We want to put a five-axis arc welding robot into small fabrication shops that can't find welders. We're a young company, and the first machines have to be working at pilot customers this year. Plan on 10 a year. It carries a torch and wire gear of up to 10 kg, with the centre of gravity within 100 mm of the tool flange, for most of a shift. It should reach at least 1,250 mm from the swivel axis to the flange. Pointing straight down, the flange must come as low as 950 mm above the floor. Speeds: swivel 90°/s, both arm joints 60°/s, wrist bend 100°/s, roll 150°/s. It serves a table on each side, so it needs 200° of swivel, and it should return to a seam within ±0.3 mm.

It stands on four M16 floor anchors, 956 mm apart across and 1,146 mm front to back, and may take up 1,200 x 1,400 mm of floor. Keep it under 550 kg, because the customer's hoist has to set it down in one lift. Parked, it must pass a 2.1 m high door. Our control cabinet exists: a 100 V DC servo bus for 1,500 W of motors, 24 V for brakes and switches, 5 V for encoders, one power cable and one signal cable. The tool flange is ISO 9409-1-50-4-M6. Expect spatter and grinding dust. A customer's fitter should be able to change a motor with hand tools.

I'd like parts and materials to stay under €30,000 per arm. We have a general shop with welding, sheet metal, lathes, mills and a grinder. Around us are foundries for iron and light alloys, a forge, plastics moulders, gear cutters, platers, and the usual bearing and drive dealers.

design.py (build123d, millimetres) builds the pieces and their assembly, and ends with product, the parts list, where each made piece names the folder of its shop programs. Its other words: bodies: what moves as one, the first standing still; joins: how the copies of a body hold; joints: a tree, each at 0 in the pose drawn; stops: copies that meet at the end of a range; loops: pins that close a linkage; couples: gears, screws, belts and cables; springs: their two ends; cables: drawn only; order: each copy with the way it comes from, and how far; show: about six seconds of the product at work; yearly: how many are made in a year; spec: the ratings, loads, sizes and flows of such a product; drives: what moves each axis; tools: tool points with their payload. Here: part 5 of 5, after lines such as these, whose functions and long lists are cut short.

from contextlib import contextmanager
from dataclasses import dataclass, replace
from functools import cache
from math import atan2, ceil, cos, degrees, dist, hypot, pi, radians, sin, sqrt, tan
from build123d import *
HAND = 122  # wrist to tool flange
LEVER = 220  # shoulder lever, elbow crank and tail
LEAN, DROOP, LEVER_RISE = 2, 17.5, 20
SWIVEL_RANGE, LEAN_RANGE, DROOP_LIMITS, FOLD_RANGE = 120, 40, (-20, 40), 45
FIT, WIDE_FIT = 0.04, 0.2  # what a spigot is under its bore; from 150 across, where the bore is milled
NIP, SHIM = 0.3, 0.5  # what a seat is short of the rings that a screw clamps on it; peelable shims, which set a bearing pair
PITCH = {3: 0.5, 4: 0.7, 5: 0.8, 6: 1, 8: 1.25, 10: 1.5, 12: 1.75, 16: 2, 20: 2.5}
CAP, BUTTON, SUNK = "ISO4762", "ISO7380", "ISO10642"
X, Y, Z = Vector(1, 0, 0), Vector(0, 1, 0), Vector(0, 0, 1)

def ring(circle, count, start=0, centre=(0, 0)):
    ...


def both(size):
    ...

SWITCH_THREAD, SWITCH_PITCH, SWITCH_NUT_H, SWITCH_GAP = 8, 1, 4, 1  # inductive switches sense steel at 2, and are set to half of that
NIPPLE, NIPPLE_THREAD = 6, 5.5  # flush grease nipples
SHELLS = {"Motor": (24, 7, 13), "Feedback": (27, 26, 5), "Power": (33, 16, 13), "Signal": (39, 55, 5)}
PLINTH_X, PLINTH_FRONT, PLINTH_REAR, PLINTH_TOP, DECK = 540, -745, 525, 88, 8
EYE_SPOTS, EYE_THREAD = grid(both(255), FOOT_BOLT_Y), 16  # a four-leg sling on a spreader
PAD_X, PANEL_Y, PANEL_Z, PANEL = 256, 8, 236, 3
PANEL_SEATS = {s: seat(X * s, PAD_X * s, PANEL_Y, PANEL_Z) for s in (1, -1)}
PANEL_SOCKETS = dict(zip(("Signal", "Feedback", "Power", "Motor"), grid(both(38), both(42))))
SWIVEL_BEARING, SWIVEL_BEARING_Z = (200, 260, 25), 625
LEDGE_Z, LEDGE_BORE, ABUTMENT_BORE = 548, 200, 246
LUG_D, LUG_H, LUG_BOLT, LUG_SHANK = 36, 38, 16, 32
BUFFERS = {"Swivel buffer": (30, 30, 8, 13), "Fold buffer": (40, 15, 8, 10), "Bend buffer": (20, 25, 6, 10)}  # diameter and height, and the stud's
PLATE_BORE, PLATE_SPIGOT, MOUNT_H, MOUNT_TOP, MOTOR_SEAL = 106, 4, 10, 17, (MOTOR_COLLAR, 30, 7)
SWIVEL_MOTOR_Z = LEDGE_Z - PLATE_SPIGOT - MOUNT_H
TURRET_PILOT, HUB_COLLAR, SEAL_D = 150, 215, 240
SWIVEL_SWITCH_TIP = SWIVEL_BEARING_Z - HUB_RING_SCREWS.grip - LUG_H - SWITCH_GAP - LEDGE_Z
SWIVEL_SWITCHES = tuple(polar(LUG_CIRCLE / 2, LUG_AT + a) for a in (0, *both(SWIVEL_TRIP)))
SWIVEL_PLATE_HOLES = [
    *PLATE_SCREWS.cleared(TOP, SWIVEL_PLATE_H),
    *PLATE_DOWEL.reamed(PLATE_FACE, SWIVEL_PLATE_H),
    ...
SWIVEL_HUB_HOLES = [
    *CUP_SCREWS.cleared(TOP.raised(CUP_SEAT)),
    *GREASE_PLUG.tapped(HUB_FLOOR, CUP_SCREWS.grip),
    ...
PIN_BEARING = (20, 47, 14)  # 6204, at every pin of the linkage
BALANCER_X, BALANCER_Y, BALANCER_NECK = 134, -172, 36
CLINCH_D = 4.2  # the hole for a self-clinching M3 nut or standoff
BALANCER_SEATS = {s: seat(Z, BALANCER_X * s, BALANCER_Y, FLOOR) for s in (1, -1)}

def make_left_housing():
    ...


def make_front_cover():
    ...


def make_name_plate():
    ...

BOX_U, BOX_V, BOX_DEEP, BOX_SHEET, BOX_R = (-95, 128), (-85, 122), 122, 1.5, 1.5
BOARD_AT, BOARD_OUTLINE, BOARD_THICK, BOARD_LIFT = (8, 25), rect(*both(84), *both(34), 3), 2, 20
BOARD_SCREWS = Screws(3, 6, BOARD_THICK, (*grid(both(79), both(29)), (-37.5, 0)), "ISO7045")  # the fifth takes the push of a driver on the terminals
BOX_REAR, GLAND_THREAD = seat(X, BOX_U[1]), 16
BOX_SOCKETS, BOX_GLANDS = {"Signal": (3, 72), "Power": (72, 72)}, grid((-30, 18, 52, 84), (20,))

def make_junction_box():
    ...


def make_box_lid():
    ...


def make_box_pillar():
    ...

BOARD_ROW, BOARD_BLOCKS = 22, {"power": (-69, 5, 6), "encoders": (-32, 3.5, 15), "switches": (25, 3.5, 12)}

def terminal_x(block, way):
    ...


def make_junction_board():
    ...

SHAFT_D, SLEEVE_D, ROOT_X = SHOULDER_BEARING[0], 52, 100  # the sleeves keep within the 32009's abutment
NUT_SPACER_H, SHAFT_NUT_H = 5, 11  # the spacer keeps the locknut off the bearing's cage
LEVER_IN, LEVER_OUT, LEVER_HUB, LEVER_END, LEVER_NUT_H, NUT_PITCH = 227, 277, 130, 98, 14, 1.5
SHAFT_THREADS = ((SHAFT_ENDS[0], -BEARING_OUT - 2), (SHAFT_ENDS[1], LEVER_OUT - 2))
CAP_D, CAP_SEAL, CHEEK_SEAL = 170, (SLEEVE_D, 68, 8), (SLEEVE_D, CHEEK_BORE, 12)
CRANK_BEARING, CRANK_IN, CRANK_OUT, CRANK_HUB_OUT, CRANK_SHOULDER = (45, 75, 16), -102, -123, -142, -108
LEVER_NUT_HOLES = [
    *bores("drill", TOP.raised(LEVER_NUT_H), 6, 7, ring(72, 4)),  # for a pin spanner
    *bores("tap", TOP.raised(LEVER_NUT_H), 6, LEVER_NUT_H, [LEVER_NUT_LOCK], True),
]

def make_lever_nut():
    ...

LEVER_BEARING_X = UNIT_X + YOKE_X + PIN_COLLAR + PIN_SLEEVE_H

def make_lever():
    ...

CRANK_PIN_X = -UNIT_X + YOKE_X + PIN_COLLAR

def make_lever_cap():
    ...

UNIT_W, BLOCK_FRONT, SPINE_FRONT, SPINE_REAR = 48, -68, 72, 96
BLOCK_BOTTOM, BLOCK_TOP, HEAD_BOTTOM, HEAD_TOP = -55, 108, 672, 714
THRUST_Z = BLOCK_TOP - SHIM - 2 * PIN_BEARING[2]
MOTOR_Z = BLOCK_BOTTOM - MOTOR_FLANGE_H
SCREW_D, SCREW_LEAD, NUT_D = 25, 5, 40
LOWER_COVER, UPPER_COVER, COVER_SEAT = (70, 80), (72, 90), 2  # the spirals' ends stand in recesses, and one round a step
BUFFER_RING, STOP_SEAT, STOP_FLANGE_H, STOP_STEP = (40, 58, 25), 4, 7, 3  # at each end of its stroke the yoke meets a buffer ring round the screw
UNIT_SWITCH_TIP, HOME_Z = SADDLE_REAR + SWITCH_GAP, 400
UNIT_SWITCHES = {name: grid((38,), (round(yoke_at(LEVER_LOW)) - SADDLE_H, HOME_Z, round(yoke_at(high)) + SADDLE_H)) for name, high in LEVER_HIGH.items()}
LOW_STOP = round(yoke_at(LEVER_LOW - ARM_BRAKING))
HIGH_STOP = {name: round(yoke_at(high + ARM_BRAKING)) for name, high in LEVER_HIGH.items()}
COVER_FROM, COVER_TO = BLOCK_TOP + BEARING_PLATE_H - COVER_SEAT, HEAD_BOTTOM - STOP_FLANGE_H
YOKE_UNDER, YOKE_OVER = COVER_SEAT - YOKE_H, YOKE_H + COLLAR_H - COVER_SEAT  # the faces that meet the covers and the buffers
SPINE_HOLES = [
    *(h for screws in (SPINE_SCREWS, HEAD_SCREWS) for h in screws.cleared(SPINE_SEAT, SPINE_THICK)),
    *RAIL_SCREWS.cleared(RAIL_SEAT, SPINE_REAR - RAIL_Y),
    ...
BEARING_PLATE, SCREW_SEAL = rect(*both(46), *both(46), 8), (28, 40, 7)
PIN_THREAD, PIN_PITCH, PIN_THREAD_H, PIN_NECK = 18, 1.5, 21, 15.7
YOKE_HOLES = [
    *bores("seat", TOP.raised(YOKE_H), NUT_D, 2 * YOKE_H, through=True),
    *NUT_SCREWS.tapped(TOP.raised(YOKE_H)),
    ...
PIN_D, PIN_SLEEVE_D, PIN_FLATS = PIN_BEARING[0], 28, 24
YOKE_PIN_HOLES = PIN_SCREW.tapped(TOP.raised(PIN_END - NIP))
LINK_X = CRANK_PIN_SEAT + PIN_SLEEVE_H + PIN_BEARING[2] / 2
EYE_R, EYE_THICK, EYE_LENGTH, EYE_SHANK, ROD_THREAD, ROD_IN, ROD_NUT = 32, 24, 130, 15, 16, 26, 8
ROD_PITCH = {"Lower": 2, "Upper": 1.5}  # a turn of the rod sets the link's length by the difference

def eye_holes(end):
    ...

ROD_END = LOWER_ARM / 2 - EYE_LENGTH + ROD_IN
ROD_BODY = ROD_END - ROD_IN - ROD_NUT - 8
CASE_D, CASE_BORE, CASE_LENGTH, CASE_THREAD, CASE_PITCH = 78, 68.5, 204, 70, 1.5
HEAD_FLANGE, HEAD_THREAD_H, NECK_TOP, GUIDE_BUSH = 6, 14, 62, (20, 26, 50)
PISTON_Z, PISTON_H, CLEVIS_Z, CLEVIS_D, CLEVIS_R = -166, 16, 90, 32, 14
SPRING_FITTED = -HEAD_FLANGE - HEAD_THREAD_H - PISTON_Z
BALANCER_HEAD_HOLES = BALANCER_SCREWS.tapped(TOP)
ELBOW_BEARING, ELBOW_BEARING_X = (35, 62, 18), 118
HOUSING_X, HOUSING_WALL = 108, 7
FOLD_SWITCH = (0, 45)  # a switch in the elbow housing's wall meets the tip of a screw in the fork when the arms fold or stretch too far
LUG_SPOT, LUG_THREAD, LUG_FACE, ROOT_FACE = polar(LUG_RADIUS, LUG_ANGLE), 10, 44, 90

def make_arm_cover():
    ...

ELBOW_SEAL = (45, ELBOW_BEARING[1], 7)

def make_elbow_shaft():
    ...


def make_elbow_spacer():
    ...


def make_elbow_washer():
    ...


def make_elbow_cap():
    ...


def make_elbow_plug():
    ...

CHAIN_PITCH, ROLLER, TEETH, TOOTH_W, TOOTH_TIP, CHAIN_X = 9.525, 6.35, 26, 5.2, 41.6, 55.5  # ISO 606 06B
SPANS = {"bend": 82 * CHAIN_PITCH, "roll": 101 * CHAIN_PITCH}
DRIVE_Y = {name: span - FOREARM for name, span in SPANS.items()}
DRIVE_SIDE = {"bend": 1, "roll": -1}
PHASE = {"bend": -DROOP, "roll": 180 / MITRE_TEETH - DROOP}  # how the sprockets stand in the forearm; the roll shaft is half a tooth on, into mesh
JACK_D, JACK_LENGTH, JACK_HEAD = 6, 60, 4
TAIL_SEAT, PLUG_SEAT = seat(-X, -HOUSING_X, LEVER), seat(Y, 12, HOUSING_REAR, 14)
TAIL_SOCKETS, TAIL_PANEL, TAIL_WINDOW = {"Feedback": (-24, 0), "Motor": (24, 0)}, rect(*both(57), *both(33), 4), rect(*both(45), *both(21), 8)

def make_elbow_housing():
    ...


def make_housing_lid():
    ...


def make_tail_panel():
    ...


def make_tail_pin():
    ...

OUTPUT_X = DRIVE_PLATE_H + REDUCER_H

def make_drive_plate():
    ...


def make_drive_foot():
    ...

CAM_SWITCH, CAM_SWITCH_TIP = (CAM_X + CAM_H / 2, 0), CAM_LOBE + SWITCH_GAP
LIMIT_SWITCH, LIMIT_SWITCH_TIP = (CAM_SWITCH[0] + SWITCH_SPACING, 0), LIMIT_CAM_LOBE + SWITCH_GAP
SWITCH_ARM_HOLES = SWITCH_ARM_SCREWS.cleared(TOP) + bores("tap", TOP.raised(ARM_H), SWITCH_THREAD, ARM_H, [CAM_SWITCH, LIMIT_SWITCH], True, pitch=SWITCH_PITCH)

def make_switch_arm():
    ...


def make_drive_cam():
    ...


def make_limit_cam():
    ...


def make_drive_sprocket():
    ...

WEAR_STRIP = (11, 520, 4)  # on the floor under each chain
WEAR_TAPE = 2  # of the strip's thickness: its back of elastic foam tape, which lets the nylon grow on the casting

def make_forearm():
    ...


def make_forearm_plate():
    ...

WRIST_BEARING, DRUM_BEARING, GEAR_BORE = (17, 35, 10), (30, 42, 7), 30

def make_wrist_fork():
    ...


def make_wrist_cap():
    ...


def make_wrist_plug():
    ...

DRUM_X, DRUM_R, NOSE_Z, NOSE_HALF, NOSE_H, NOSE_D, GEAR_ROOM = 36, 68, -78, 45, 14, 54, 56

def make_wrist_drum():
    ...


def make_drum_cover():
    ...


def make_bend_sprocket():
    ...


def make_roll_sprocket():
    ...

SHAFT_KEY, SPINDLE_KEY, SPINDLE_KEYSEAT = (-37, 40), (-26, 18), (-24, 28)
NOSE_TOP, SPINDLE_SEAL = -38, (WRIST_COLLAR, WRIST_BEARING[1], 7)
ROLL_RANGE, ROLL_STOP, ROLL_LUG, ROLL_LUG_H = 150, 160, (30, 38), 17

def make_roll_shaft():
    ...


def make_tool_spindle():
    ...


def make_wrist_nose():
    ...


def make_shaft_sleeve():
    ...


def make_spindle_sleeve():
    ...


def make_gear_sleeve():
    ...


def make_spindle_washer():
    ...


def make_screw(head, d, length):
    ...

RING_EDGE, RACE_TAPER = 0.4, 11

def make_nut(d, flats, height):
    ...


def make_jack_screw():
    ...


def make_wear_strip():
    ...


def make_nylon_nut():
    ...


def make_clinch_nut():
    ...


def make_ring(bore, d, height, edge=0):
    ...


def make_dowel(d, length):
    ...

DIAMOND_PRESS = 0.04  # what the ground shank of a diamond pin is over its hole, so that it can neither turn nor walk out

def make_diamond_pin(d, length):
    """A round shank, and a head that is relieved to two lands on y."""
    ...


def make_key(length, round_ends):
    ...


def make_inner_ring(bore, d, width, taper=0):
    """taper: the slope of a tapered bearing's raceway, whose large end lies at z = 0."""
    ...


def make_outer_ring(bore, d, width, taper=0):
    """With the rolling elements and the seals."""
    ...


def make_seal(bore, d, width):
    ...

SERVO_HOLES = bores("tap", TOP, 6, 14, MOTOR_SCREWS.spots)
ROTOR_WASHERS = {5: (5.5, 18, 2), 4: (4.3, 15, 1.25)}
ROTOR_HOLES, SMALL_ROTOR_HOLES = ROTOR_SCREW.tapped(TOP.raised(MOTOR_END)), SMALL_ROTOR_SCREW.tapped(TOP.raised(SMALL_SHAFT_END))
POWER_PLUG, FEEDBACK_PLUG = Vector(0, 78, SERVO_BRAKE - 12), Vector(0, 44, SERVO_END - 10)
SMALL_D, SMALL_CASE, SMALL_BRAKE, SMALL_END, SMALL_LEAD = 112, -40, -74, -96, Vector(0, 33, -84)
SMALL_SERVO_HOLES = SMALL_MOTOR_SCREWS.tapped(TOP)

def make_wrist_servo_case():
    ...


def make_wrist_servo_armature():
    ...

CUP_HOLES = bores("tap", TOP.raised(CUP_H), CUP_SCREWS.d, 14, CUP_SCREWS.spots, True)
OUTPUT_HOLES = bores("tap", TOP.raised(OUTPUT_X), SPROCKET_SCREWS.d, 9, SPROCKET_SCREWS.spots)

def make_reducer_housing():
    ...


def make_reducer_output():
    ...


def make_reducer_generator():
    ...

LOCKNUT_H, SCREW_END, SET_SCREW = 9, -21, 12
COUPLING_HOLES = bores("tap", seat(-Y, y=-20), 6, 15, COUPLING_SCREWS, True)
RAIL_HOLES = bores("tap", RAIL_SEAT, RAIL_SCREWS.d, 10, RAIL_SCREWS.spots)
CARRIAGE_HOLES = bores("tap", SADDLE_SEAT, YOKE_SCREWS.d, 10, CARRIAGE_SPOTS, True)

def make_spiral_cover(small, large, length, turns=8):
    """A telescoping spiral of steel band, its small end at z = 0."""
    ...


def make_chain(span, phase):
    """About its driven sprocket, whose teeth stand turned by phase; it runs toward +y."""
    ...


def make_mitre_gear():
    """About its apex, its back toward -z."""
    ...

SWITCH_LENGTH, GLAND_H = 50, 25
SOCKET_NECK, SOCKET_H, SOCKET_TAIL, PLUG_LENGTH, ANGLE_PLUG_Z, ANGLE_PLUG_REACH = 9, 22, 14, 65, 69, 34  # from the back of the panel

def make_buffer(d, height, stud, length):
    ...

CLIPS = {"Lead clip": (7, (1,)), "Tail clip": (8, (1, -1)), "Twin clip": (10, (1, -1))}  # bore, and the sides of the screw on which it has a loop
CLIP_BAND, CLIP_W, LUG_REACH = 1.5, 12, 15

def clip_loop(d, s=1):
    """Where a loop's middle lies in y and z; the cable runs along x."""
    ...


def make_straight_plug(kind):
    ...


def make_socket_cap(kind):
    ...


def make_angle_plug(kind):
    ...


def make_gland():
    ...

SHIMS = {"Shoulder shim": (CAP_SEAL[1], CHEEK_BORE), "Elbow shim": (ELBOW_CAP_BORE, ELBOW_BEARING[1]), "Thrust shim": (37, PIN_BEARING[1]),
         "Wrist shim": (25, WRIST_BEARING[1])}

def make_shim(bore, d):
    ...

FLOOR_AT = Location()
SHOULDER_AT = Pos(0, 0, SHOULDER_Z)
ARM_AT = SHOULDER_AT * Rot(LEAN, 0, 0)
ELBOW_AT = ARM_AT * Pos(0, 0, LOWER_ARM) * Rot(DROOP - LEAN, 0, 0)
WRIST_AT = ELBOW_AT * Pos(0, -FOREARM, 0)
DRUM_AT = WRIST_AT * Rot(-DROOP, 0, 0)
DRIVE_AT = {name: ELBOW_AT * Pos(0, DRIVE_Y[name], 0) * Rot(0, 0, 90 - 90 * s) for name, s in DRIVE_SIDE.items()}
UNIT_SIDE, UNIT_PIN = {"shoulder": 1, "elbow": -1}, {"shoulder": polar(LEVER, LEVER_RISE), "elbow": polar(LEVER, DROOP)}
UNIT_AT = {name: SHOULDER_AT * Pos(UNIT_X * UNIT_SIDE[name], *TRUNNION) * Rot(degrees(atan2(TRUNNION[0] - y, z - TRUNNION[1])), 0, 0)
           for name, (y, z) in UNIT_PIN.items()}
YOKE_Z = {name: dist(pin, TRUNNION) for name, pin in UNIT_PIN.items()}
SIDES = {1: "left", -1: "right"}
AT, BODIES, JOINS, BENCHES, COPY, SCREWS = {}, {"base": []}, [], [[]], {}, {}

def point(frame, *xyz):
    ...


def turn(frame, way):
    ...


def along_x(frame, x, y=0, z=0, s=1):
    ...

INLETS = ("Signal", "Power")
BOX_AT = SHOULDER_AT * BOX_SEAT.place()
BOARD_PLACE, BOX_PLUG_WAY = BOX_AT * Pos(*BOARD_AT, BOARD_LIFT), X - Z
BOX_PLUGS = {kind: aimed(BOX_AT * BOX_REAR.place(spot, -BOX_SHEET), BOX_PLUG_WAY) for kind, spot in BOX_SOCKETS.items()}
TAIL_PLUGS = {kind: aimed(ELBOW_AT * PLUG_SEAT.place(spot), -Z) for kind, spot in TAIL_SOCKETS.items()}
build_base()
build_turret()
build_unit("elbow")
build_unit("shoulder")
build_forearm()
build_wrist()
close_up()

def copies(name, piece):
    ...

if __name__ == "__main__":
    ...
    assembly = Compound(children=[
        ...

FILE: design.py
        *copies("Cap screw M8x20", make_screw(CAP, 8, 20)),  # Cap screw M8x20
        AT["Lower shoulder cover"][0] * make_spiral_cover(*LOWER_COVER, YOKE_Z["shoulder"] + YOKE_UNDER - COVER_FROM),  # Lower shoulder cover-1
        AT["Upper shoulder cover"][0] * make_spiral_cover(*UPPER_COVER, COVER_TO - YOKE_Z["shoulder"] - YOKE_OVER),  # Upper shoulder cover-1
        AT["Left housing"][0] * make_left_housing(),  # Left housing-1
        AT["Lever"][0] * make_lever(),  # Lever-1
        AT["Lever nut"][0] * make_lever_nut(),  # Lever nut-1
        AT["Lever cap"][0] * make_lever_cap(),  # Lever cap-1
        *copies("Cap screw M5x16", make_screw(CAP, 5, 16)),  # Cap screw M5x16
        AT["Elbow housing"][0] * make_elbow_housing(),  # Elbow housing-1
        *copies("Drive plate", make_drive_plate()),  # Drive plate
        *copies("Drive foot", make_drive_foot()),  # Drive foot
        *copies("Cap screw M5x20", make_screw(CAP, 5, 20)),  # Cap screw M5x20
        *copies("Wrist servo case", make_wrist_servo_case()),  # Wrist servo case
        *copies("Wrist servo armature", make_wrist_servo_armature()),  # Wrist servo armature
        *copies("Cap screw M4x20", make_screw(CAP, 4, 20)),  # Cap screw M4x20
        *copies("Large washer M4", make_ring(*ROTOR_WASHERS[4])),  # Large washer M4
        *copies("Button screw M4x12", make_screw(BUTTON, 4, 12)),  # Button screw M4x12
        *copies("Jack screw", make_jack_screw()),  # Jack screw
        *copies("Nut M6", make_nut(JACK_D, 10, 5.2)),  # Nut M6
        AT["Roll reducer generator"][0] * make_reducer_generator(),  # Roll reducer generator-1
        AT["Roll reducer output"][0] * make_reducer_output(),  # Roll reducer output-1
        AT["Roll reducer housing"][0] * make_reducer_housing(),  # Roll reducer housing-1
        *copies("Drive sprocket", make_drive_sprocket()),  # Drive sprocket
        *copies("Drive cam", make_drive_cam()),  # Drive cam
        *copies("Switch arm", make_switch_arm()),  # Switch arm
        *copies("Washer M8", make_ring(8.4, 16, 1.6)),  # Washer M8
        AT["Limit cam"][0] * make_limit_cam(),  # Limit cam-1
        *copies("Countersunk screw M6x45", make_screw(SUNK, 6, 45)),  # Countersunk screw M6x45
        AT["Tail panel"][0] * make_tail_panel(),  # Tail panel-1
        AT["Bend reducer generator"][0] * make_reducer_generator(),  # Bend reducer generator-1
        AT["Bend reducer output"][0] * make_reducer_output(),  # Bend reducer output-1
        AT["Bend reducer housing"][0] * make_reducer_housing(),  # Bend reducer housing-1
        AT["Elbow shaft"][0] * make_elbow_shaft(),  # Elbow shaft-1
        *copies("Elbow spacer", make_elbow_spacer()),  # Elbow spacer
        *copies("Elbow seal", make_seal(*ELBOW_SEAL)),  # Elbow seal
        *copies("32007 inner ring", make_inner_ring(*ELBOW_BEARING, RACE_TAPER)),  # 32007 inner ring
        *copies("32007 outer ring", make_outer_ring(*ELBOW_BEARING, RACE_TAPER)),  # 32007 outer ring
        *copies("Elbow washer", make_elbow_washer()),  # Elbow washer
        *copies("Countersunk screw M10x25", make_screw(SUNK, 10, 25)),  # Countersunk screw M10x25
        *copies("Elbow shim", make_shim(*SHIMS["Elbow shim"])),  # Elbow shim
        *copies("Elbow cap", make_elbow_cap()),  # Elbow cap
        *copies("Elbow plug", make_elbow_plug()),  # Elbow plug
        AT["Tail pin"][0] * make_tail_pin(),  # Tail pin-1
        AT["Nylon nut M8"][0] * make_nylon_nut(),  # Nylon nut M8-1
        AT["Countersunk screw M8x60"][0] * make_screw(SUNK, 8, 60),  # Countersunk screw M8x60-1
        AT["Forearm"][0] * make_forearm(),  # Forearm-1
        *copies("Wear strip", make_wear_strip()),  # Wear strip
        *copies("Dowel 6x16", make_dowel(6, 16)),  # Dowel 6x16
        *copies("Diamond pin 6x16", make_diamond_pin(6, 16)),  # Diamond pin 6x16
        AT["Wrist fork"][0] * make_wrist_fork(),  # Wrist fork-1
        *copies("Bend buffer", make_buffer(*BUFFERS["Bend buffer"])),  # Bend buffer
        *copies("Painted cap screw M8x22", make_screw(CAP, 8, 22)),  # Painted cap screw M8x22
        AT["Wrist drum"][0] * make_wrist_drum(),  # Wrist drum-1
        *copies("Mitre gear", make_mitre_gear()),  # Mitre gear
        AT["Drum cover"][0] * make_drum_cover(),  # Drum cover-1
        *copies("Countersunk screw M4x12", make_screw(SUNK, 4, 12)),  # Countersunk screw M4x12
        AT["6806 inner ring"][0] * make_inner_ring(*DRUM_BEARING),  # 6806 inner ring-1
        AT["6806 outer ring"][0] * make_outer_ring(*DRUM_BEARING),  # 6806 outer ring-1
        AT["Bend sprocket"][0] * make_bend_sprocket(),  # Bend sprocket-1
        *copies("Cap screw M6x30", make_screw(CAP, 6, 30)),  # Cap screw M6x30
        AT["Roll shaft"][0] * make_roll_shaft(),  # Roll shaft-1
        AT["Key 6x6x40"][0] * make_key(SHAFT_KEY[1], True),  # Key 6x6x40-1
        *copies("6003 inner ring", make_inner_ring(*WRIST_BEARING)),  # 6003 inner ring
        *copies("6003 outer ring", make_outer_ring(*WRIST_BEARING)),  # 6003 outer ring
        *copies("Shaft sleeve", make_shaft_sleeve()),  # Shaft sleeve
        AT["Key 6x6x18"][0] * make_key(SPINDLE_KEY[1], False),  # Key 6x6x18-1
        AT["Roll sprocket"][0] * make_roll_sprocket(),  # Roll sprocket-1
        AT["Bend chain"][0] * make_chain(SPANS["bend"], PHASE["bend"]),  # Bend chain-1
        AT["Roll chain"][0] * make_chain(SPANS["roll"], PHASE["roll"]),  # Roll chain-1
        *copies("Wrist cap", make_wrist_cap()),  # Wrist cap
        *copies("Wrist shim", make_shim(*SHIMS["Wrist shim"])),  # Wrist shim
        *copies("Wrist plug", make_wrist_plug()),  # Wrist plug
        AT["Wrist nose"][0] * make_wrist_nose(),  # Wrist nose-1
        AT["Spindle seal"][0] * make_seal(*SPINDLE_SEAL),  # Spindle seal-1
        AT["Tool spindle"][0] * make_tool_spindle(),  # Tool spindle-1
        AT["Spindle sleeve"][0] * make_spindle_sleeve(),  # Spindle sleeve-1
        AT["Gear sleeve"][0] * make_gear_sleeve(),  # Gear sleeve-1
        *copies("Spindle washer", make_spindle_washer()),  # Spindle washer
        *copies("Countersunk screw M6x16", make_screw(SUNK, 6, 16)),  # Countersunk screw M6x16
        *copies("Painted cap screw M5x16", make_screw(CAP, 5, 16)),  # Painted cap screw M5x16
        AT["Junction box"][0] * make_junction_box(),  # Junction box-1
        *copies("Cap screw M6x12", make_screw(CAP, 6, 12)),  # Cap screw M6x12
        *copies("Standoff M3x20", make_ring(3, CLINCH_D, BOARD_LIFT)),  # Standoff M3x20
        *copies("Cable gland", make_gland()),  # Cable gland
        *copies("Gland nut", make_nut(GLAND_THREAD, 20, 5)),  # Gland nut
        *copies("Box pillar", make_box_pillar()),  # Box pillar
        AT["Nut M5"][0] * make_nut(5, 8, 4.7),  # Nut M5-1
        AT["Junction board"][0] * make_junction_board(),  # Junction board-1
        *copies("Pan screw M3x6", make_screw(BOARD_SCREWS.head, 3, 6)),  # Pan screw M3x6
        AT["Box lid"][0] * make_box_lid(),  # Box lid-1
        *copies("Painted button screw M5x12", make_screw(BUTTON, 5, 12)),  # Painted button screw M5x12
        AT["Front cover"][0] * make_front_cover(),  # Front cover-1
        *copies("Clinch nut M3", make_clinch_nut()),  # Clinch nut M3
        AT["Name plate"][0] * make_name_plate(),  # Name plate-1
        *copies("Button screw M3x6", make_screw(BUTTON, 3, 6)),  # Button screw M3x6
        AT["Arm cover"][0] * make_arm_cover(),  # Arm cover-1
        *copies("Painted button screw M4x10", make_screw(BUTTON, 4, 10)),  # Painted button screw M4x10
        AT["Housing lid"][0] * make_housing_lid(),  # Housing lid-1
        *copies("Painted countersunk screw M5x16", make_screw(SUNK, 5, 16)),  # Painted countersunk screw M5x16
        *copies("Forearm plate", make_forearm_plate()),  # Forearm plate
        *copies("Motor angle plug", make_angle_plug("Motor")),  # Motor angle plug
        *copies("Feedback angle plug", make_angle_plug("Feedback")),  # Feedback angle plug
        *copies("Power angle plug", make_angle_plug("Power")),  # Power angle plug
        *copies("Signal angle plug", make_angle_plug("Signal")),  # Signal angle plug
        *copies("Motor plug", make_straight_plug("Motor")),  # Motor plug
        *copies("Feedback plug", make_straight_plug("Feedback")),  # Feedback plug
        *copies("Power plug", make_straight_plug("Power")),  # Power plug
        *copies("Signal plug", make_straight_plug("Signal")),  # Signal plug
        *copies("Power cap", make_socket_cap("Power")),  # Power cap
        *copies("Signal cap", make_socket_cap("Signal")),  # Signal cap
    ])

# ---------------------------------------------------------------- the product

RED, BLACK, GREY, DARK = "#cf3419 paint", "#141416 paint", "#6c7072 paint", "#2a2c30 paint"
ALU, CAST_ALU, S235, SHEET_STEEL, SHEET_ALU = "aluminium 6061-T6", "aluminium A356", "mild steel S235", "steel DC01", "aluminium 5052-H32"
C45, ALLOY, FREE = "steel C45", "alloy steel 42CrMo4", "free-cutting steel 11SMnPb30"
MADE = {
    (S235, BLACK): ["Plinth deck", "Plinth rail", "Plinth end", "Plinth rib", "Anchor post"],
    ("cast iron", BLACK): ["Base", "Pedestal"],
    (CAST_ALU, RED): ["Turret", "Left housing", "Right housing", "Lower arm", "Elbow housing", "Forearm", "Wrist fork"],
    ("ductile iron", RED): ["Lever", "Crank"],
    (ALU, RED): ["Bearing block", "Spine", "Head block", "Lower eye", "Upper eye", "Wrist drum", "Wrist nose"],
    (ALU, BLACK): ["Motor flange", "Bearing plate", "Bearing retainer", "Shoulder stop", "Elbow stop"],
    (ALU, GREY): ["Shoulder cap", "End cap", "Elbow cap", "Wrist cap"],
    (ALU, DARK): ["Lever cap", "Trunnion cap", "Elbow plug", "Wrist plug"],
    (ALU, "aluminium"): ["Motor mount", "Lower stop", "Box pillar", "Drive plate", "Drive foot", "Switch arm", "Drum cover", "Balancer plug"],
    (SHEET_STEEL, RED): ["Front cover", "Junction box", "Box lid", "Arm cover"],
    (SHEET_STEEL, "#4a4e50 paint"): ["Connector panel", "Tail panel"],
    (SHEET_STEEL, BLACK): ["Hatch cover"],
    (S235, "zinc steel"): ["Limit cam"],
    (SHEET_STEEL, "zinc steel"): ["Drive cam"],
    (SHEET_ALU, RED): ["Housing lid"],
    (SHEET_ALU, "#d8d6cf paint"): ["Name plate", "Forearm plate", "Data plate"],
    (C45, "blackened steel"): ["Swivel plate", "Stop block", "Swivel hub", "Hub ring", "Lever nut", "Collar", "Link rod", "Balancer head", "Balancer link",
                               "Drive sprocket", "Bend sprocket", "Roll sprocket"],
    (C45, RED): ["Yoke", "Tool spindle"],
    (ALLOY, RED): ["Shoulder shaft"],
    (ALLOY, "blackened steel"): ["Stop lug", "Yoke pin", "Trunnion", "Tail pin", "Elbow shaft", "Roll shaft", "Balancer rod"],
    (FREE, "blackened steel"): ["Lever sleeve", "Crank sleeve", "Crank spacer", "Pin sleeve", "Pin washer", "Elbow spacer", "Elbow washer", "Shaft sleeve",
                                "Spindle sleeve", "Gear sleeve", "Spindle washer", "Nut spacer"],
    (S235, "#c9c8c0 paint"): ["Balancer case"],
    ("phosphor bronze", "bronze"): ["Balancer piston"],
    ("spring steel", "blackened steel"): ["Balancer spring"],
    ("FR4", "green"): ["Junction board"],
}


def thread(male, d, pitch, z0, z1):
    return {"male": male, "d": d, "pitch": pitch, "from": [0, 0, z0], "to": [0, 0, z1]}


def tapped(holes):
    return [{"male": False, "d": h.d, "pitch": h.pitch, "from": h.at, "to": h.at - h.way * h.depth} for h in holes if h.kind == "tap"]

THREADS = {
    "Shoulder shaft": [thread(True, SHAFT_D, NUT_PITCH, *ends) for ends in SHAFT_THREADS],
    "Lever nut": [thread(False, SHAFT_D, NUT_PITCH, LEVER_NUT_H, 0), *tapped(LEVER_NUT_HOLES)],
    "Stop lug": [thread(True, LUG_BOLT, PITCH[LUG_BOLT], LUG_SHANK, 8)],
    "Swivel hub": tapped(SWIVEL_HUB_HOLES),
    "Yoke pin": [thread(True, PIN_THREAD, PIN_PITCH, -PIN_THREAD_H, -3), *tapped(YOKE_PIN_HOLES)],
    "Yoke": tapped(YOKE_HOLES),
    "Spine": tapped(SPINE_HOLES),
    "Swivel plate": tapped(SWIVEL_PLATE_HOLES),
    "Switch arm": tapped(SWITCH_ARM_HOLES),
    "Link rod": [thread(True, ROD_THREAD, pitch, s * ROD_END, s * (ROD_BODY + 5)) for s, pitch in zip((-1, 1), ROD_PITCH.values())],
    **{f"{end} eye": tapped(eye_holes(end)) for end in ROD_PITCH},
    "Balancer head": [thread(True, CASE_THREAD, CASE_PITCH, -HEAD_FLANGE - HEAD_THREAD_H, -HEAD_FLANGE - 2), *tapped(BALANCER_HEAD_HOLES)],
    "Balancer case": [thread(False, CASE_THREAD, CASE_PITCH, -HEAD_FLANGE, -HEAD_FLANGE - HEAD_THREAD_H - 2)],
}


def unit(name, grams, finish="steel", material="steel", **more):
    return {"bought": name, "grams": grams, "finish": finish, "material": material, **more}


SERVO = "DC servo motor 400 W 100 V 3000 rpm with thermal protector, 24 V brake 6 N m, tachogenerator and encoder"
WRIST_SERVO = "disc-armature DC servo motor 150 W 100 V 3000 rpm with thermal protector, 24 V brake 0.8 N m and encoder"
SWIVEL_RATIO, WRIST_RATIO = 160, {"bend": 120, "roll": 100}
SWIVEL_SET = f"strain wave reducer set size 40, {SWIVEL_RATIO}:1"
BALL_SCREW = "ball screw 25 x 5 with preloaded flanged nut"
GUIDE = "linear guide size 20, black chromed, rail 540 with two flanged carriages and side grease nipples"
BEARINGS = {"RB20025": ("crossed roller bearing RB20025 200x260x25", 4000), "32009": ("tapered roller bearing 32009 45x75x20", 340),
            "32007": ("tapered roller bearing 32007 35x62x18", 220), "7204": ("sealed angular contact bearing 7204 20x47x14", 110),
            "6009": ("sealed ball bearing 6009 45x75x16", 250), "6806": ("sealed ball bearing 6806 30x42x7", 26)}
SEALS = {"Swivel seal": (HUB_COLLAR, SEAL_D, 12), "Motor seal": MOTOR_SEAL, "Cheek seal": CHEEK_SEAL, "Cap seal": CAP_SEAL, "Screw seal": SCREW_SEAL,
         "Elbow seal": ELBOW_SEAL, "Spindle seal": SPINDLE_SEAL}
BOUGHT = {
    "Servo case": unit(SERVO, 4300, BLACK, threads=tapped(SERVO_HOLES)),
    "Servo armature": unit(SERVO, 2100, "copper", threads=tapped(ROTOR_HOLES)),
    "Servo brake": unit(SERVO, 1400, BLACK),
    "Servo encoder": unit(SERVO, 500, BLACK),
    "Wrist servo case": unit(WRIST_SERVO, 2100, BLACK, threads=tapped(SMALL_SERVO_HOLES)),
    "Wrist servo armature": unit(WRIST_SERVO, 220, "copper", threads=tapped(SMALL_ROTOR_HOLES)),
    "Circular spline": unit(SWIVEL_SET, 900),
    "Flexspline": unit(SWIVEL_SET, 350, threads=tapped(CUP_HOLES)),
    "Wave generator": unit(SWIVEL_SET, 450),
    **{f"{name.title()} reducer {part}": unit(f"strain wave reducer unit size 20, {ratio}:1", grams, threads=tapped(OUTPUT_HOLES) * (part == "output"))
       for name, ratio in WRIST_RATIO.items() for part, grams in (("housing", 560), ("output", 310), ("generator", 110))},
    "Ball screw": unit(BALL_SCREW, 2400, threads=[thread(True, PIN_D, 1, THRUST_Z - 18, THRUST_Z + 1)]),
    "Ball nut": unit(BALL_SCREW, 500),
    "Screw locknut": unit("self-locking bearing nut KMK 4, M20x1", 30, threads=[thread(False, PIN_D, 1, 0, LOCKNUT_H)]),
    "Coupling": unit("bellows coupling 40 x 50, keyed bores 14", 150, "aluminium", "aluminium", threads=tapped(COUPLING_HOLES)),
    **{f"Set screw {size}": {"bought": f"ISO4026 {size}"} for size in ("M4x8", "M6x12")},
    "Guide rail": unit(GUIDE, 1200, "blackened steel", threads=tapped(RAIL_HOLES)),
    "Guide carriage": unit(GUIDE, 400, "blackened steel", threads=tapped(CARRIAGE_HOLES)),
    **{f"{end} {name} cover": unit(f"telescopic spiral spring cover, {end.lower()}", 320, "#16161c paint", "spring steel")
       for end in ("Lower", "Upper") for name in UNIT_SIDE},
    **{f"{name.title()} chain": unit(f"roller chain 06B-1, {round(2 * span / CHAIN_PITCH) + TEETH} links", round(0.41 * (2 * span + TEETH * CHAIN_PITCH)),
                                     "blackened steel")
       for name, span in SPANS.items()},
    "Mitre gear": unit("case-hardened mitre gear, module 2, 24 teeth, ground hub 30, keyed bore 17", 130),
    **{f"{size} {part} ring": unit(name, round(grams * share))
       for size, (name, grams) in BEARINGS.items() for part, share in (("inner", 0.35), ("outer", 0.65))},
    **{f"{size} {part} ring": {"bought": f"BEARING {size}"} for size in ("6204", "6003") for part in ("inner", "outer")},
    **{name: unit("shaft seal {}x{}x{} NBR".format(*size), round(size[1] * size[2] / 25), "black rubber", "rubber NBR") for name, size in SEALS.items()},
    "Guide bush": unit("sintered bronze bush 20x26x50", 75, "bronze", "sintered bronze"),
    "Link bush": unit("sintered bronze bush 12x16x10", 6, "bronze", "sintered bronze"),
    "Shoulder screw": unit("shoulder screw ISO 7379 12 x 12, M10", 38, "blackened steel", threads=[thread(True, LUG_THREAD, PITCH[LUG_THREAD], 0, -16)]),
    "Key 6x6x40": unit("parallel key DIN 6885 A 6x6x40", 11),
    "Key 6x6x18": unit("parallel key DIN 6885 B 6x6x18", 5),
    "Locking assembly": unit("taper locking assembly 45 x 75 with 12 M8 clamping screws, tightened for 1100 N m", 520),
    "Grease nipple": unit("flush grease nipple DIN 3405 A M6", 2, "zinc steel", threads=[thread(True, NIPPLE, PITCH[NIPPLE], 0, -NIPPLE_THREAD)]),
    "Wear strip": unit("self-adhesive nylon wear strip {0} x {2} over all, {1} long, on {3} of elastic acrylic foam tape".format(*WEAR_STRIP, WEAR_TAPE),
                       26, "black plastic", "PA6"),
    "Jack screw": {"bought": f"ISO4017 M{JACK_D}x{JACK_LENGTH}"},
    **{f"Large washer M{d}": unit("large washer {}x{}x{}".format(*size), d - 2, "zinc steel") for d, size in ROTOR_WASHERS.items()},
    **{name: unit(f"peelable laminated shim {bore}x{d}x{SHIM}", round(d / 20), "stainless steel", "stainless steel 304") for name, (bore, d) in SHIMS.items()},
    "Shaft locknut": unit("self-locking bearing nut KMK 9, M45x1.5", 140, threads=[thread(False, SHAFT_D, NUT_PITCH, 0, SHAFT_NUT_H)]),
    "Nylon nut M8": {"bought": "ISO7040 M8"},
    **{f"Nut M{d}": {"bought": f"ISO4032 M{d}"} for d in (5, 6)},
    "Clinch nut M3": {"bought": "CLINCH M3"},
    "Lower rod nut": {"bought": "ISO4035 M16"},
    "Upper rod nut": {"bought": "ISO4035 M16x1.5"},
    "Weld nut M16": unit("weld nut DIN 929 M16", 30, material=S235, threads=[thread(False, 16, PITCH[16], 13, 0)]),
    "Eye bolt": unit("lifting eye bolt DIN 580 M16", 280, BLACK, threads=[thread(True, EYE_THREAD, PITCH[EYE_THREAD], 0, -27)]),
    **{f"Washer M{d}": {"bought": f"ISO7089 M{d}"} for d in (8, 10)},
    "Standoff M3x20": {"bought": "STANDOFF M3x20"},
    **{name: unit(f"polyurethane stop buffer {d} x {height}, 90 Shore A, on a plate with an M{stud} stud", round(d * d * height / 700), "black rubber",
                  "polyurethane", threads=[thread(True, stud, PITCH[stud], 0, -length)])
       for name, (d, height, stud, length) in BUFFERS.items()},
    "Buffer ring": unit("polyurethane buffer ring {}x{}x{}, 90 Shore A".format(*BUFFER_RING), 42, "black rubber", "polyurethane"),
    **{name: unit(f"cable clip for {len(sides)} x {d} mm, hole 5.3", 2 * len(sides), "black plastic", "PA6") for name, (d, sides) in CLIPS.items()},
    "Earth lug": unit("toothed ring terminal M5, 2.5 mm2", 1, "tin", "copper"),
    "Proximity switch": unit("inductive proximity switch M8x1, Sn 2 mm, 24 V, with lead", 20, "nickel", "brass",
                             threads=[thread(True, SWITCH_THREAD, SWITCH_PITCH, 0, -SWITCH_LENGTH)]),
    "Switch nut": {"bought": "ISO4035 M8x1"},
    "Cable gland": {"bought": "GLAND M16"},
    "Gland nut": unit("gland locknut M16x1.5", 5, "nickel", "brass", threads=[thread(False, GLAND_THREAD, 1.5, 5, 0)]),
    **{name: {"bought": f"ISO2338 {name.split()[1]}"} for name in AT if name.startswith("Dowel")},
    **{f"Diamond pin {d}x{length}": unit(f"hardened diamond locating pin, {length} long, shank {d + DIAMOND_PRESS:g}, head {d - FIT:g}", grams)
       for d, length, grams in ((6, 16, 3), (8, 20, 7))},
    **{name: {"bought": size, "finish": RED if painted else "zinc steel" if "M3x" in size else "blackened steel"} for name, (size, painted) in SCREWS.items()},
}
for kind, (d, poles, amps) in SHELLS.items():
    shell, coupling = f"shell M{d}, {poles} poles, 250 V {amps} A", [thread(False, d - 3, 1.5, SOCKET_NECK, SOCKET_H + 1)]
    outside = [thread(True, d, 1.5, SOCKET_NECK, 0), thread(True, d - 3, 1.5, SOCKET_H, SOCKET_NECK)]
    BOUGHT |= {
        f"{kind} inlet": unit(f"keyed circular jam-nut socket with pins, {shell}", 2 * d, "#55584e paint", "aluminium", threads=outside),
        f"{kind} outlet": unit(f"keyed circular jam-nut socket with sleeves, {shell}", 2 * d, "#55584e paint", "aluminium", threads=outside),
        f"{kind} socket nut": unit(f"jam nut M{d}x1.5 for a panel socket", d // 4, "nickel", "aluminium", threads=[thread(False, d, 1.5, 5, 0)]),
        f"{kind} plug": unit(f"keyed circular cable plug with pins, straight, {shell}", 4 * d, DARK, "aluminium", threads=coupling),
        f"{kind} angle plug": unit(f"keyed circular cable plug with sleeves, angled, {shell}", 5 * d, DARK, "aluminium", threads=coupling),
    }
    if kind in INLETS:
        BOUGHT[f"{kind} cap"] = unit(f"screw-on dust cap for a panel socket, shell M{d}", 20, DARK, "aluminium", threads=coupling)


def hinge(name, on, moves, at, axis=X, **more):
    return {"name": name, "type": "hinge", "on": on, "moves": moves, "at": at, "axis": axis, **more}


def pin_at(name, x):
    return point(SHOULDER_AT, x, *UNIT_PIN[name])


SHOULDER_RANGE, ELBOW_RANGE, BEND_RANGE = [a - LEAN for a in both(LEAN_RANGE)], [a - DROOP for a in DROOP_LIMITS], [-180 + DROOP, DROOP]
# Rotors, screws and sprockets turn all round. The crank, the links and the swinging units don't, but have no stops: their loops limit them
JOINTS = [
    hinge("swivel", "base", "turret", [0, 0, SWIVEL_BEARING_Z + 12], Z, range=both(SWIVEL_RANGE)),
    hinge("shoulder", "turret", "lower arm", SHOULDER_AT.position, range=SHOULDER_RANGE),
    hinge("elbow", "lower arm", "forearm", ELBOW_AT.position, range=ELBOW_RANGE),
    hinge("bend", "forearm", "wrist", WRIST_AT.position, range=BEND_RANGE),
    hinge("roll", "wrist", "flange", point(DRUM_AT, 0, 0, NOSE_Z), Z, range=both(ROLL_RANGE)),
    hinge("swivel rotor", "base", "swivel rotor", [0, 0, LEDGE_Z], Z),
    hinge("crank", "lower arm", "crank", point(SHOULDER_AT, CRANK_OUT, 0, 0)),
    hinge("link", "forearm", "link", point(ELBOW_AT, LINK_X, LEVER, 0)),
    hinge("roll shaft", "wrist", "roll shaft", WRIST_AT.position),
]
LOOPS = [{"between": ["link", "elbow yoke"], "at": pin_at("elbow", LINK_X), "axis": X}]
COUPLES = [
    {"follows": "swivel rotor", "drive": "swivel", "ratio": -SWIVEL_RATIO, "between": COPY["swivel reducer"], "unit": True},
    {"follows": "roll shaft", "drive": "roll", "ratio": -1, "between": [COPY["shaft gear"], COPY["spindle gear"]]},
]
SPRINGS, STOPS = [], []
for name, carrier, x in (("shoulder", "lower arm", LEVER_BEARING_X + PIN_BEARING[2]), ("elbow", "crank", CRANK_PIN_X + PIN_BEARING[2] / 2)):
    at, frame, yoke, rotor = UNIT_AT[name], f"{name} unit", f"{name} yoke", f"{name} screw"
    stroke = [z - YOKE_Z[name] for z in (LOW_STOP, HIGH_STOP[name])]
    JOINTS += [
        hinge(f"{name} swing", "turret", frame, at.position),
        {"name": f"{name} stroke", "type": "slide", "on": frame, "moves": yoke, "at": point(at, 0, 0, YOKE_Z[name]), "axis": turn(at, Z),
         "range": stroke},
        hinge(rotor, frame, rotor, point(at, 0, 0, BLOCK_TOP), turn(at, Z)),
    ]
    STOPS += [{"joint": f"{name} stroke", "at": z, "between": pair} for z, pair in zip(stroke, COPY[f"{name} stops"])]
    LOOPS.append({"between": [yoke, carrier], "at": pin_at(name, x), "axis": X})
    COUPLES.append({"follows": rotor, "drive": f"{name} stroke", "ratio": -360 / SCREW_LEAD, "between": COPY[rotor], "unit": True})
    SPRINGS += [
        {"copy": f"Lower {name} cover-1", "from": [frame, point(at, 0, 0, COVER_FROM)], "to": [yoke, point(at, 0, 0, YOKE_Z[name] + YOKE_UNDER)]},
        {"copy": f"Upper {name} cover-1", "from": [yoke, point(at, 0, 0, YOKE_Z[name] + YOKE_OVER)], "to": [frame, point(at, 0, 0, COVER_TO)]},
    ]
for name, driven in (("bend", "bend"), ("roll", "roll shaft")):
    JOINTS += [hinge(f"{name} {part}", "forearm", f"{name} {part}", point(DRIVE_AT[name], x, 0, 0))
               for part, x in (("sprocket", OUTPUT_X - 10), ("rotor", -10))]
    COUPLES += [
        {"follows": f"{name} sprocket", "drive": driven, "between": [COPY[f"{name} sprocket"], COPY[f"{name} wheel"]], "belt": f"{name.title()} chain-1"},
        {"follows": f"{name} rotor", "drive": f"{name} sprocket", "ratio": -WRIST_RATIO[name], "between": COPY[f"{name} reducer"], "unit": True},
    ]
for k, (s, hand) in enumerate(SIDES.items()):
    at, rod, link = SHOULDER_AT * BALANCER_SEATS[s].place(), f"{hand} balancer rod", f"{hand} balancer link"
    JOINTS += [
        {"name": rod, "type": "slide", "on": "turret", "moves": rod, "at": point(at, 0, 0, 30), "axis": Z, "range": [-1, 43]},  # its link limits it
        hinge(link, rod, link, point(at, 0, 0, CLEVIS_Z)),
    ]
    LOOPS.append({"between": [link, "lower arm"], "at": point(ARM_AT, BALANCER_X * s, *LUG_SPOT), "axis": X})
    SPRINGS.append({"copy": f"Balancer spring-{k + 1}", "from": [rod, point(at, 0, 0, PISTON_Z)], "to": ["turret", point(at, 0, 0, PISTON_Z + SPRING_FITTED)]})


def on(body, frame, spot, way=None):
    return body, point(frame, *spot), way and turn(frame, way)


def cable(d, *stations, finish="black rubber"):
    """A cable through stations; where one gives no direction, it runs on from the last toward the next."""
    spots = [spot for _, spot, _ in stations]

    def onward(k):
        way = (spots[k] - spots[k - 1]).normalized() + (spots[k + 1] - spots[k]).normalized()
        return Vector(way.X, way.Y, way.Z * (spots[k].Z > LOW)).normalized()  # level, where it lies on the deck

    return {"d": d, "finish": finish, "through": [[body, spot, way or onward(k)] for k, (body, spot, way) in enumerate(stations)]}


def route(body, frame, *spots, s=1, shift=(0, 0, 0)):
    return [on(body, frame, Vector(s * x, y, z) + shift) for x, y, z in spots]


def clipped(body, name, copy, way, s=1, shift=(0, 0)):
    y, z = clip_loop(CLIPS[name][0], s)
    return on(body, AT[name][copy], (0, y + shift[0], z + shift[1]), way)


def earth_wire(body, copy, *stations):
    return cable(LEAD, *stations, on(body, AT["Earth lug"][copy], (LUG_REACH, 0, 2), -X), finish="#9db31f plastic")


def panel_plug(s, kind):
    return on("base", PANEL_SEATS[s].place(PANEL_SOCKETS[kind]), (0, 0, PLUG_LENGTH), Z)


def socket_back(s, kind, way, pin=(0, 0)):
    return on("base", PANEL_SEATS[s].place(PANEL_SOCKETS[kind]), (*pin, -SOCKET_TAIL), way)


def terminal(row, block, way):
    """Where a lead enters the junction board."""
    return on("turret", BOARD_PLACE, (terminal_x(block, way), row * (BOARD_ROW + 5), BOARD_THICK + 4), Y * -row)


def box_run(start, row, block, way, height):
    """From the rear wall of the junction box over the board, and down into a terminal."""
    end = terminal(row, block, way)
    x, y, _ = (BOX_AT.inverse() * Pos(end[1])).position
    over = (x + 88) / 2 + 4, start[1] + (y + row * 20 - start[1]) / 3, height
    return [on("turret", BOX_AT, start, -X), *route("turret", BOX_AT, over, (x + 8, y + row * 34, height - 4), (x, y + row * 38, BOARD_LIFT + 18)), end]


def into_box(gland, block, way, height, shift=(0, 0)):
    v, z = gland[0] + shift[0], gland[1] + shift[1]
    return [on("turret", BOX_AT, (BOX_U[1] + GLAND_H, v, z), -X), *box_run((BOX_U[1] - 10, v, z), -1, block, way, height)]


# The cabinet, with the isolating transformer and a fuse for each rail, is left out: its two cables plug into the lower sockets of the left panel.
#   100 V DC, 20 A servo bus, cut by the cabinet's stop contactor: five PWM amplifiers -> power inlet -> swivel motor inside the base;
#     motor outlets -> shoulder and elbow motors (5 A rated, 12 A peak, 1.5 mm2); junction board -> tail power cable -> wrist motors (2 A, 5 A peak, 0.75 mm2)
#   24 V DC, 3 A, off with the same contactor: five spring-applied brakes, with their own return in the power cables; the wrist's diodes are on the board
#   5 V DC, 1 A, with its own return: encoders with line drivers, in screened twisted pairs, and tachogenerators -> signal inlet -> swivel motor;
#     feedback outlets -> shoulder and elbow motors; junction board -> tail feedback cable -> wrist motors
#   24 V DC, 0.5 A, with its own return: thirteen home and overtravel switches -> cabinet inputs; the swivel's by the signal inlet, the others by the board
#   earth: a core in every power cable, to the motors' frames and to a lug in the base; from the box's inlet to its stud, and from that stud in the tail
#     power cable to a lug on the roll drive
LEAD, LOW = 3, PLINTH_TOP + 6
PINS, BUNDLE, CABLES = ring(18, 7), ring(3.5, 3), []

# the loops on the deck pay out as the turret swivels
for name, s in UNIT_SIDE.items():
    motor, body = UNIT_AT[name] * Pos(0, 0, MOTOR_Z), f"{name} unit"
    inner = (400, 66, 225), (428, 175, LOW), (465, 295, LOW), (405, 435, LOW), (250, 478, LOW), (95, 468, LOW), (38, 400, LOW), (95, 355, 160)
    outer = (420, -12, 215), (462, 110, LOW), (505, 285, LOW), (445, 465, LOW), (320, 506, LOW), (225, 500, LOW + 45), (205, 475, 260)
    CABLES += [
        cable(10, panel_plug(s, "Motor"), *route("base", FLOOR_AT, *inner, s=s), on(body, motor, POWER_PLUG - Z * 130), on(body, motor, POWER_PLUG, Z)),
        cable(8, panel_plug(s, "Feedback"), *route("base", FLOOR_AT, *outer, s=s),
              *route(body, motor, (34, 76, -26), (16, 36, -2), s=s, shift=FEEDBACK_PLUG), on(body, motor, FEEDBACK_PLUG, -Y)),
    ]
BOX_SOCKET_BACK = BOX_U[1] - BOX_SHEET - SOCKET_TAIL
for kind, block, way, s, loop, hanging, rising in (
    ("Signal", "encoders", 12, -1, [(-368, -12, 160), (-362, 75, LOW), (-355, 195, LOW), (-348, 300, 170), (-335, 290, 300)],
     [(-300, 205, 385), (-200, 155, 450), (-134, 135, 580)], [(-142, 142, 765), (-186, 150, 828), (-218, 176, 900), (-229, 192, 968)]),
    ("Power", "power", 3, 1, [(-382, 62, 165), (-388, 145, LOW), (-385, 235, LOW), (-374, 330, 175), (-358, 312, 315)],
     [(-318, 200, 402), (-218, 142, 460), (-160, 132, 585)], [(-164, 136, 755), (-208, 155, 812), (-236, 186, 890)]),
):
    CABLES += [
        cable(10, panel_plug(-1, kind), *route("base", FLOOR_AT, *loop), *route("turret", FLOOR_AT, *hanging), clipped("turret", "Twin clip", 0, -X, s),
              *route("turret", FLOOR_AT, *rising), on("turret", BOX_PLUGS[kind], (ANGLE_PLUG_REACH, 0, ANGLE_PLUG_Z), -X)),
        cable(7, *box_run((BOX_SOCKET_BACK, *BOX_SOCKETS[kind]), 1, block, way, 90 + 6 * s)),
    ]
CABLES += [
    cable(5, *box_run((BOX_SOCKET_BACK, BOX_SOCKETS["Signal"][0] + 8, BOX_SOCKETS["Signal"][1]), 1, "switches", 5, 74)),
    earth_wire("turret", 2, on("turret", BOX_AT, (BOX_SOCKET_BACK, BOX_SOCKETS["Power"][0] - 9, BOX_SOCKETS["Power"][1]), -X),
               *route("turret", BOX_AT, (102, 48, 62), (100, 28, 14), (84, 0, 8), (76, -17, 5))),
    earth_wire("turret", 3, on("turret", BOX_AT, (BOX_U[1] - 10, BOX_GLANDS[3][0], BOX_GLANDS[3][1] - 3), -X),
               *route("turret", BOX_AT, (108, 68, 7), (108, 20, 5))),
]

# inside the base every cable has a loop, so that a panel can be stood off with its sockets wired
SWIVEL_MOTOR_AT = Pos(0, 0, SWIVEL_MOTOR_Z)
for k, (inlet, outlet, plug) in enumerate((("Signal", "Feedback", FEEDBACK_PLUG), ("Power", "Motor", POWER_PLUG))):
    y, s = PANEL_Y + PANEL_SOCKETS[inlet][0], 2 * k - 1
    loop = lambda z, reach: route("base", FLOOR_AT, (170, y + 20 * s, z), (90, y + reach * s, z), (-90, y + reach * s, z), (-170, y + 20 * s, z))
    CABLES += [
        cable(6, socket_back(1, inlet, -Z, PINS[2]), on("base", FLOOR_AT, (200, y, PANEL_Z), Z), socket_back(1, outlet, Z)),
        cable(6, socket_back(1, inlet, -Z, PINS[5]), *loop(125, 160), socket_back(-1, inlet, Z)),
        cable(6, socket_back(1, inlet, -Z, PINS[4]), *loop(160, 150), socket_back(-1, outlet, Z)),
        cable(6, socket_back(1, inlet, -Z, PINS[0]), *route("base", FLOOR_AT, (150, 150, 195 + 20 * k), (60, 185, 195 + 20 * k),
                                                            (28 - 24 * k, plug.Y + 32 * (1 - k) + 10 * k, 262 - 12 * k)),
              on("base", SWIVEL_MOTOR_AT, plug, Z if k else -Y)),
    ]
for (x, y), pin in zip(SWIVEL_SWITCHES, (PINS[3], PINS[1], PINS[6])):
    CABLES.append(cable(LEAD, on("base", FLOOR_AT, (x, y, LEDGE_Z + SWIVEL_SWITCH_TIP - SWITCH_LENGTH), -Z), on("base", FLOOR_AT, (x, y, 290), -Z),
                        *route("base", FLOOR_AT, (x / 2, y / 4 - 120, 200), (130 + x / 4, y / 4 - 130, 215)), socket_back(1, "Signal", Z, pin)))
CABLES.append(earth_wire("base", 0, socket_back(1, "Power", -Z, PINS[3]), *route("base", FLOOR_AT, (140, 100, 230), (84, 10, 250), (82, -38, 350),
                                                                                  (84, -40, 510))))

# the switch leads of the screw units run down their spines; those of the left one cross the turret's back
for copy, name, gland, first, height in ((3, "shoulder", BOX_GLANDS[0], 9, 52), (2, "elbow", BOX_GLANDS[1], 6, 58)):
    at, body = UNIT_AT[name], f"{name} unit"
    for k, ((x, z), (a, b)) in enumerate(zip(UNIT_SWITCHES[name], BUNDLE)):
        shift, rear = (a, b, a + b), UNIT_SWITCH_TIP + SWITCH_LENGTH + 6 + 3.3 * k
        down = [on(body, at, (x, UNIT_SWITCH_TIP + SWITCH_LENGTH, z), Y), on(body, at, (x - 8, rear, z - 14), -Z),
                clipped(body, "Lead clip", copy, -X, shift=(a, b)), *route(body, at, (0, SPINE_REAR + 12, 104), (-62, SPINE_REAR + 4, 108), shift=shift)]
        if name == "shoulder":
            past = [*route("turret", FLOOR_AT, (96, 250, 860), (88, 150, 876), shift=shift),
                    *(clipped("turret", "Lead clip", clip, -X, shift=(a, b)) for clip in (0, 1)),
                    *route("turret", FLOOR_AT, (-198, 134, 892), (-220, 138, 970), (-221, 150, 1045), (-234, 172, 1074), shift=shift)]
        else:
            past = route("turret", FLOOR_AT, (-232, 280, 900), (-226, 225, 985), (-234, 185, 1030), shift=shift)
        CABLES.append(cable(LEAD, *down, *past, *into_box(gland, "switches", first + k, height + 3.3 * k, (a, b))))

# the tail cables hang side by side from the elbow housing, in a loop between the screw units
for kind, s, gland, block, way, rising in (("Feedback", -1, BOX_GLANDS[2], "encoders", 7, [(-205, 134, 868), (-236, 150, 912), (-240, 188, 972)]),
                                           ("Motor", 1, BOX_GLANDS[3], "power", 2, [(-205, 134, 845), (-246, 150, 880), (-250, 184, 935)])):
    plug, shift = TAIL_PLUGS[kind], (5 * s, 0, -4 * s)
    CABLES.append(cable(8, on("forearm", plug, (ANGLE_PLUG_REACH, 0, ANGLE_PLUG_Z), X), on("forearm", plug, (ANGLE_PLUG_REACH + 90, 0, ANGLE_PLUG_Z - 10)),
                        *route("turret", FLOOR_AT, (25, 305, 960), (38, 255, 815), (34, 175, 815), (10, 138, 846), shift=shift),
                        *(clipped("turret", "Tail clip", clip, -X, s) for clip in (0, 1)),
                        *route("turret", FLOOR_AT, *rising), *into_box(gland, block, way, 74 + 5 * s)))


def tail_pin(kind, pin):
    return on("forearm", ELBOW_AT * PLUG_SEAT.place(TAIL_SOCKETS[kind]), (*pin, -SOCKET_TAIL), -Z)


# inside the elbow housing
TAIL_PINS = ring(12, 6)
for k, (name, s) in enumerate(DRIVE_SIDE.items()):
    at, y = DRIVE_AT[name], DRIVE_Y[name]
    over = lambda x, z: route("forearm", ELBOW_AT, (x / 2, 190, z - 14), *[(x / 2, 80, z)] * (s > 0), (x, y + 30, z))
    CABLES += [
        cable(6, tail_pin("Motor", TAIL_PINS[3 * k]), *over(-30 * s, 72), on("forearm", along_x(at, 0), (0, SMALL_D / 2, SMALL_CASE / 2), -Y)),
        cable(5, tail_pin("Feedback", TAIL_PINS[3 * k]), *over(-64 * s, 80), on("forearm", along_x(at, 0), SMALL_LEAD, -Y)),
    ]
    for (x, _), tip, pin in ((CAM_SWITCH, CAM_SWITCH_TIP, 1 + k), (LIMIT_SWITCH, LIMIT_SWITCH_TIP, 4))[: 2 - k]:
        CABLES.append(cable(LEAD, tail_pin("Feedback", TAIL_PINS[pin]), *over(x * s - 10 * s, 94), on("forearm", at, (x - 2, 8 * s, 99)),
                            on("forearm", at, (x, 0, tip + SWITCH_LENGTH), -Z)))
CABLES += [
    cable(LEAD, tail_pin("Feedback", TAIL_PINS[5]), *route("forearm", ELBOW_AT, (6, 185, 72), (26, 90, 86), (36, 14, 56)),
          on("forearm", ELBOW_AT, (HOUSING_X + 1 - SWITCH_LENGTH, *FOLD_SWITCH), X)),
    earth_wire("forearm", 1, tail_pin("Motor", TAIL_PINS[1]), *route("forearm", ELBOW_AT, (62, 175, -20), (66, 70, -50), (50, 8, -46), (6, -6, -46))),
]

product = {
    "name": "Five-axis arc welding robot",
    "yearly": 10,
    "pieces": {
        **{name: {"folder": name.lower().replace(" ", "_"), "material": material, "finish": finish, **({"threads": THREADS[name]} if name in THREADS else {})}
           for (material, finish), names in MADE.items() for name in names},
        **BOUGHT,
    },
    "bodies": BODIES,
    "joins": JOINS,
    "joints": JOINTS,
    "stops": STOPS,
    "loops": LOOPS,
    "couples": COUPLES,
    "springs": SPRINGS,
    "cables": CABLES,
    # 1.27 N m and 0.48 N m motors through their gearing. The screws give 270:1 at mid-stroke; they are rated where they give least, 210:1 and 230:1
    "drives": [
        {"joint": "swivel", "by": COPY["swivel motor"], "rated": 150, "peak": 360, "speed": 90, "brake": True},
        {"joint": "shoulder", "by": COPY["shoulder motor"], "rated": 235, "peak": 450, "speed": 60, "brake": True},
        {"joint": "elbow", "by": COPY["elbow motor"], "rated": 260, "peak": 400, "speed": 60, "brake": True, "with": "shoulder"},
        {"joint": "bend", "by": COPY["bend motor"], "rated": 40, "peak": 50, "speed": 100, "brake": True},
        {"joint": "roll", "by": COPY["roll motor"], "rated": 22, "peak": 30, "speed": 150, "brake": True, "with": "bend"},
    ],
    "tools": [{"on": COPY["flange"], "at": point(DRUM_AT, 0, 0, -HAND), "payload_kg": 10}],
    # every thread that has no nut or set screw to lock it goes in with thread-locking compound
    "order": BENCHES[0],
    "show": [
        {"move": {"swivel": -50, "shoulder": -12, "elbow": -15, "bend": -35, "roll": -90}, "seconds": 1.3},
        {"move": {"swivel": -35, "shoulder": 30, "elbow": -12, "bend": -40, "roll": -35}, "seconds": 1.2},
        {"move": {"swivel": 35, "shoulder": 30, "elbow": -12, "bend": -40, "roll": 35}, "seconds": 2, "steady": True},
        {"move": {"swivel": 75, "shoulder": -15, "elbow": 15, "bend": -100, "roll": 140}, "seconds": 1.3},
        {"move": {"swivel": 0, "shoulder": 0, "elbow": 0, "bend": 0, "roll": 0}, "seconds": 1.2},
    ],
    "spec": {"grams": 425000, "volts": 100, "watts": 1500, "mates": [[COPY["flange"], "PCD 50"]]},
}
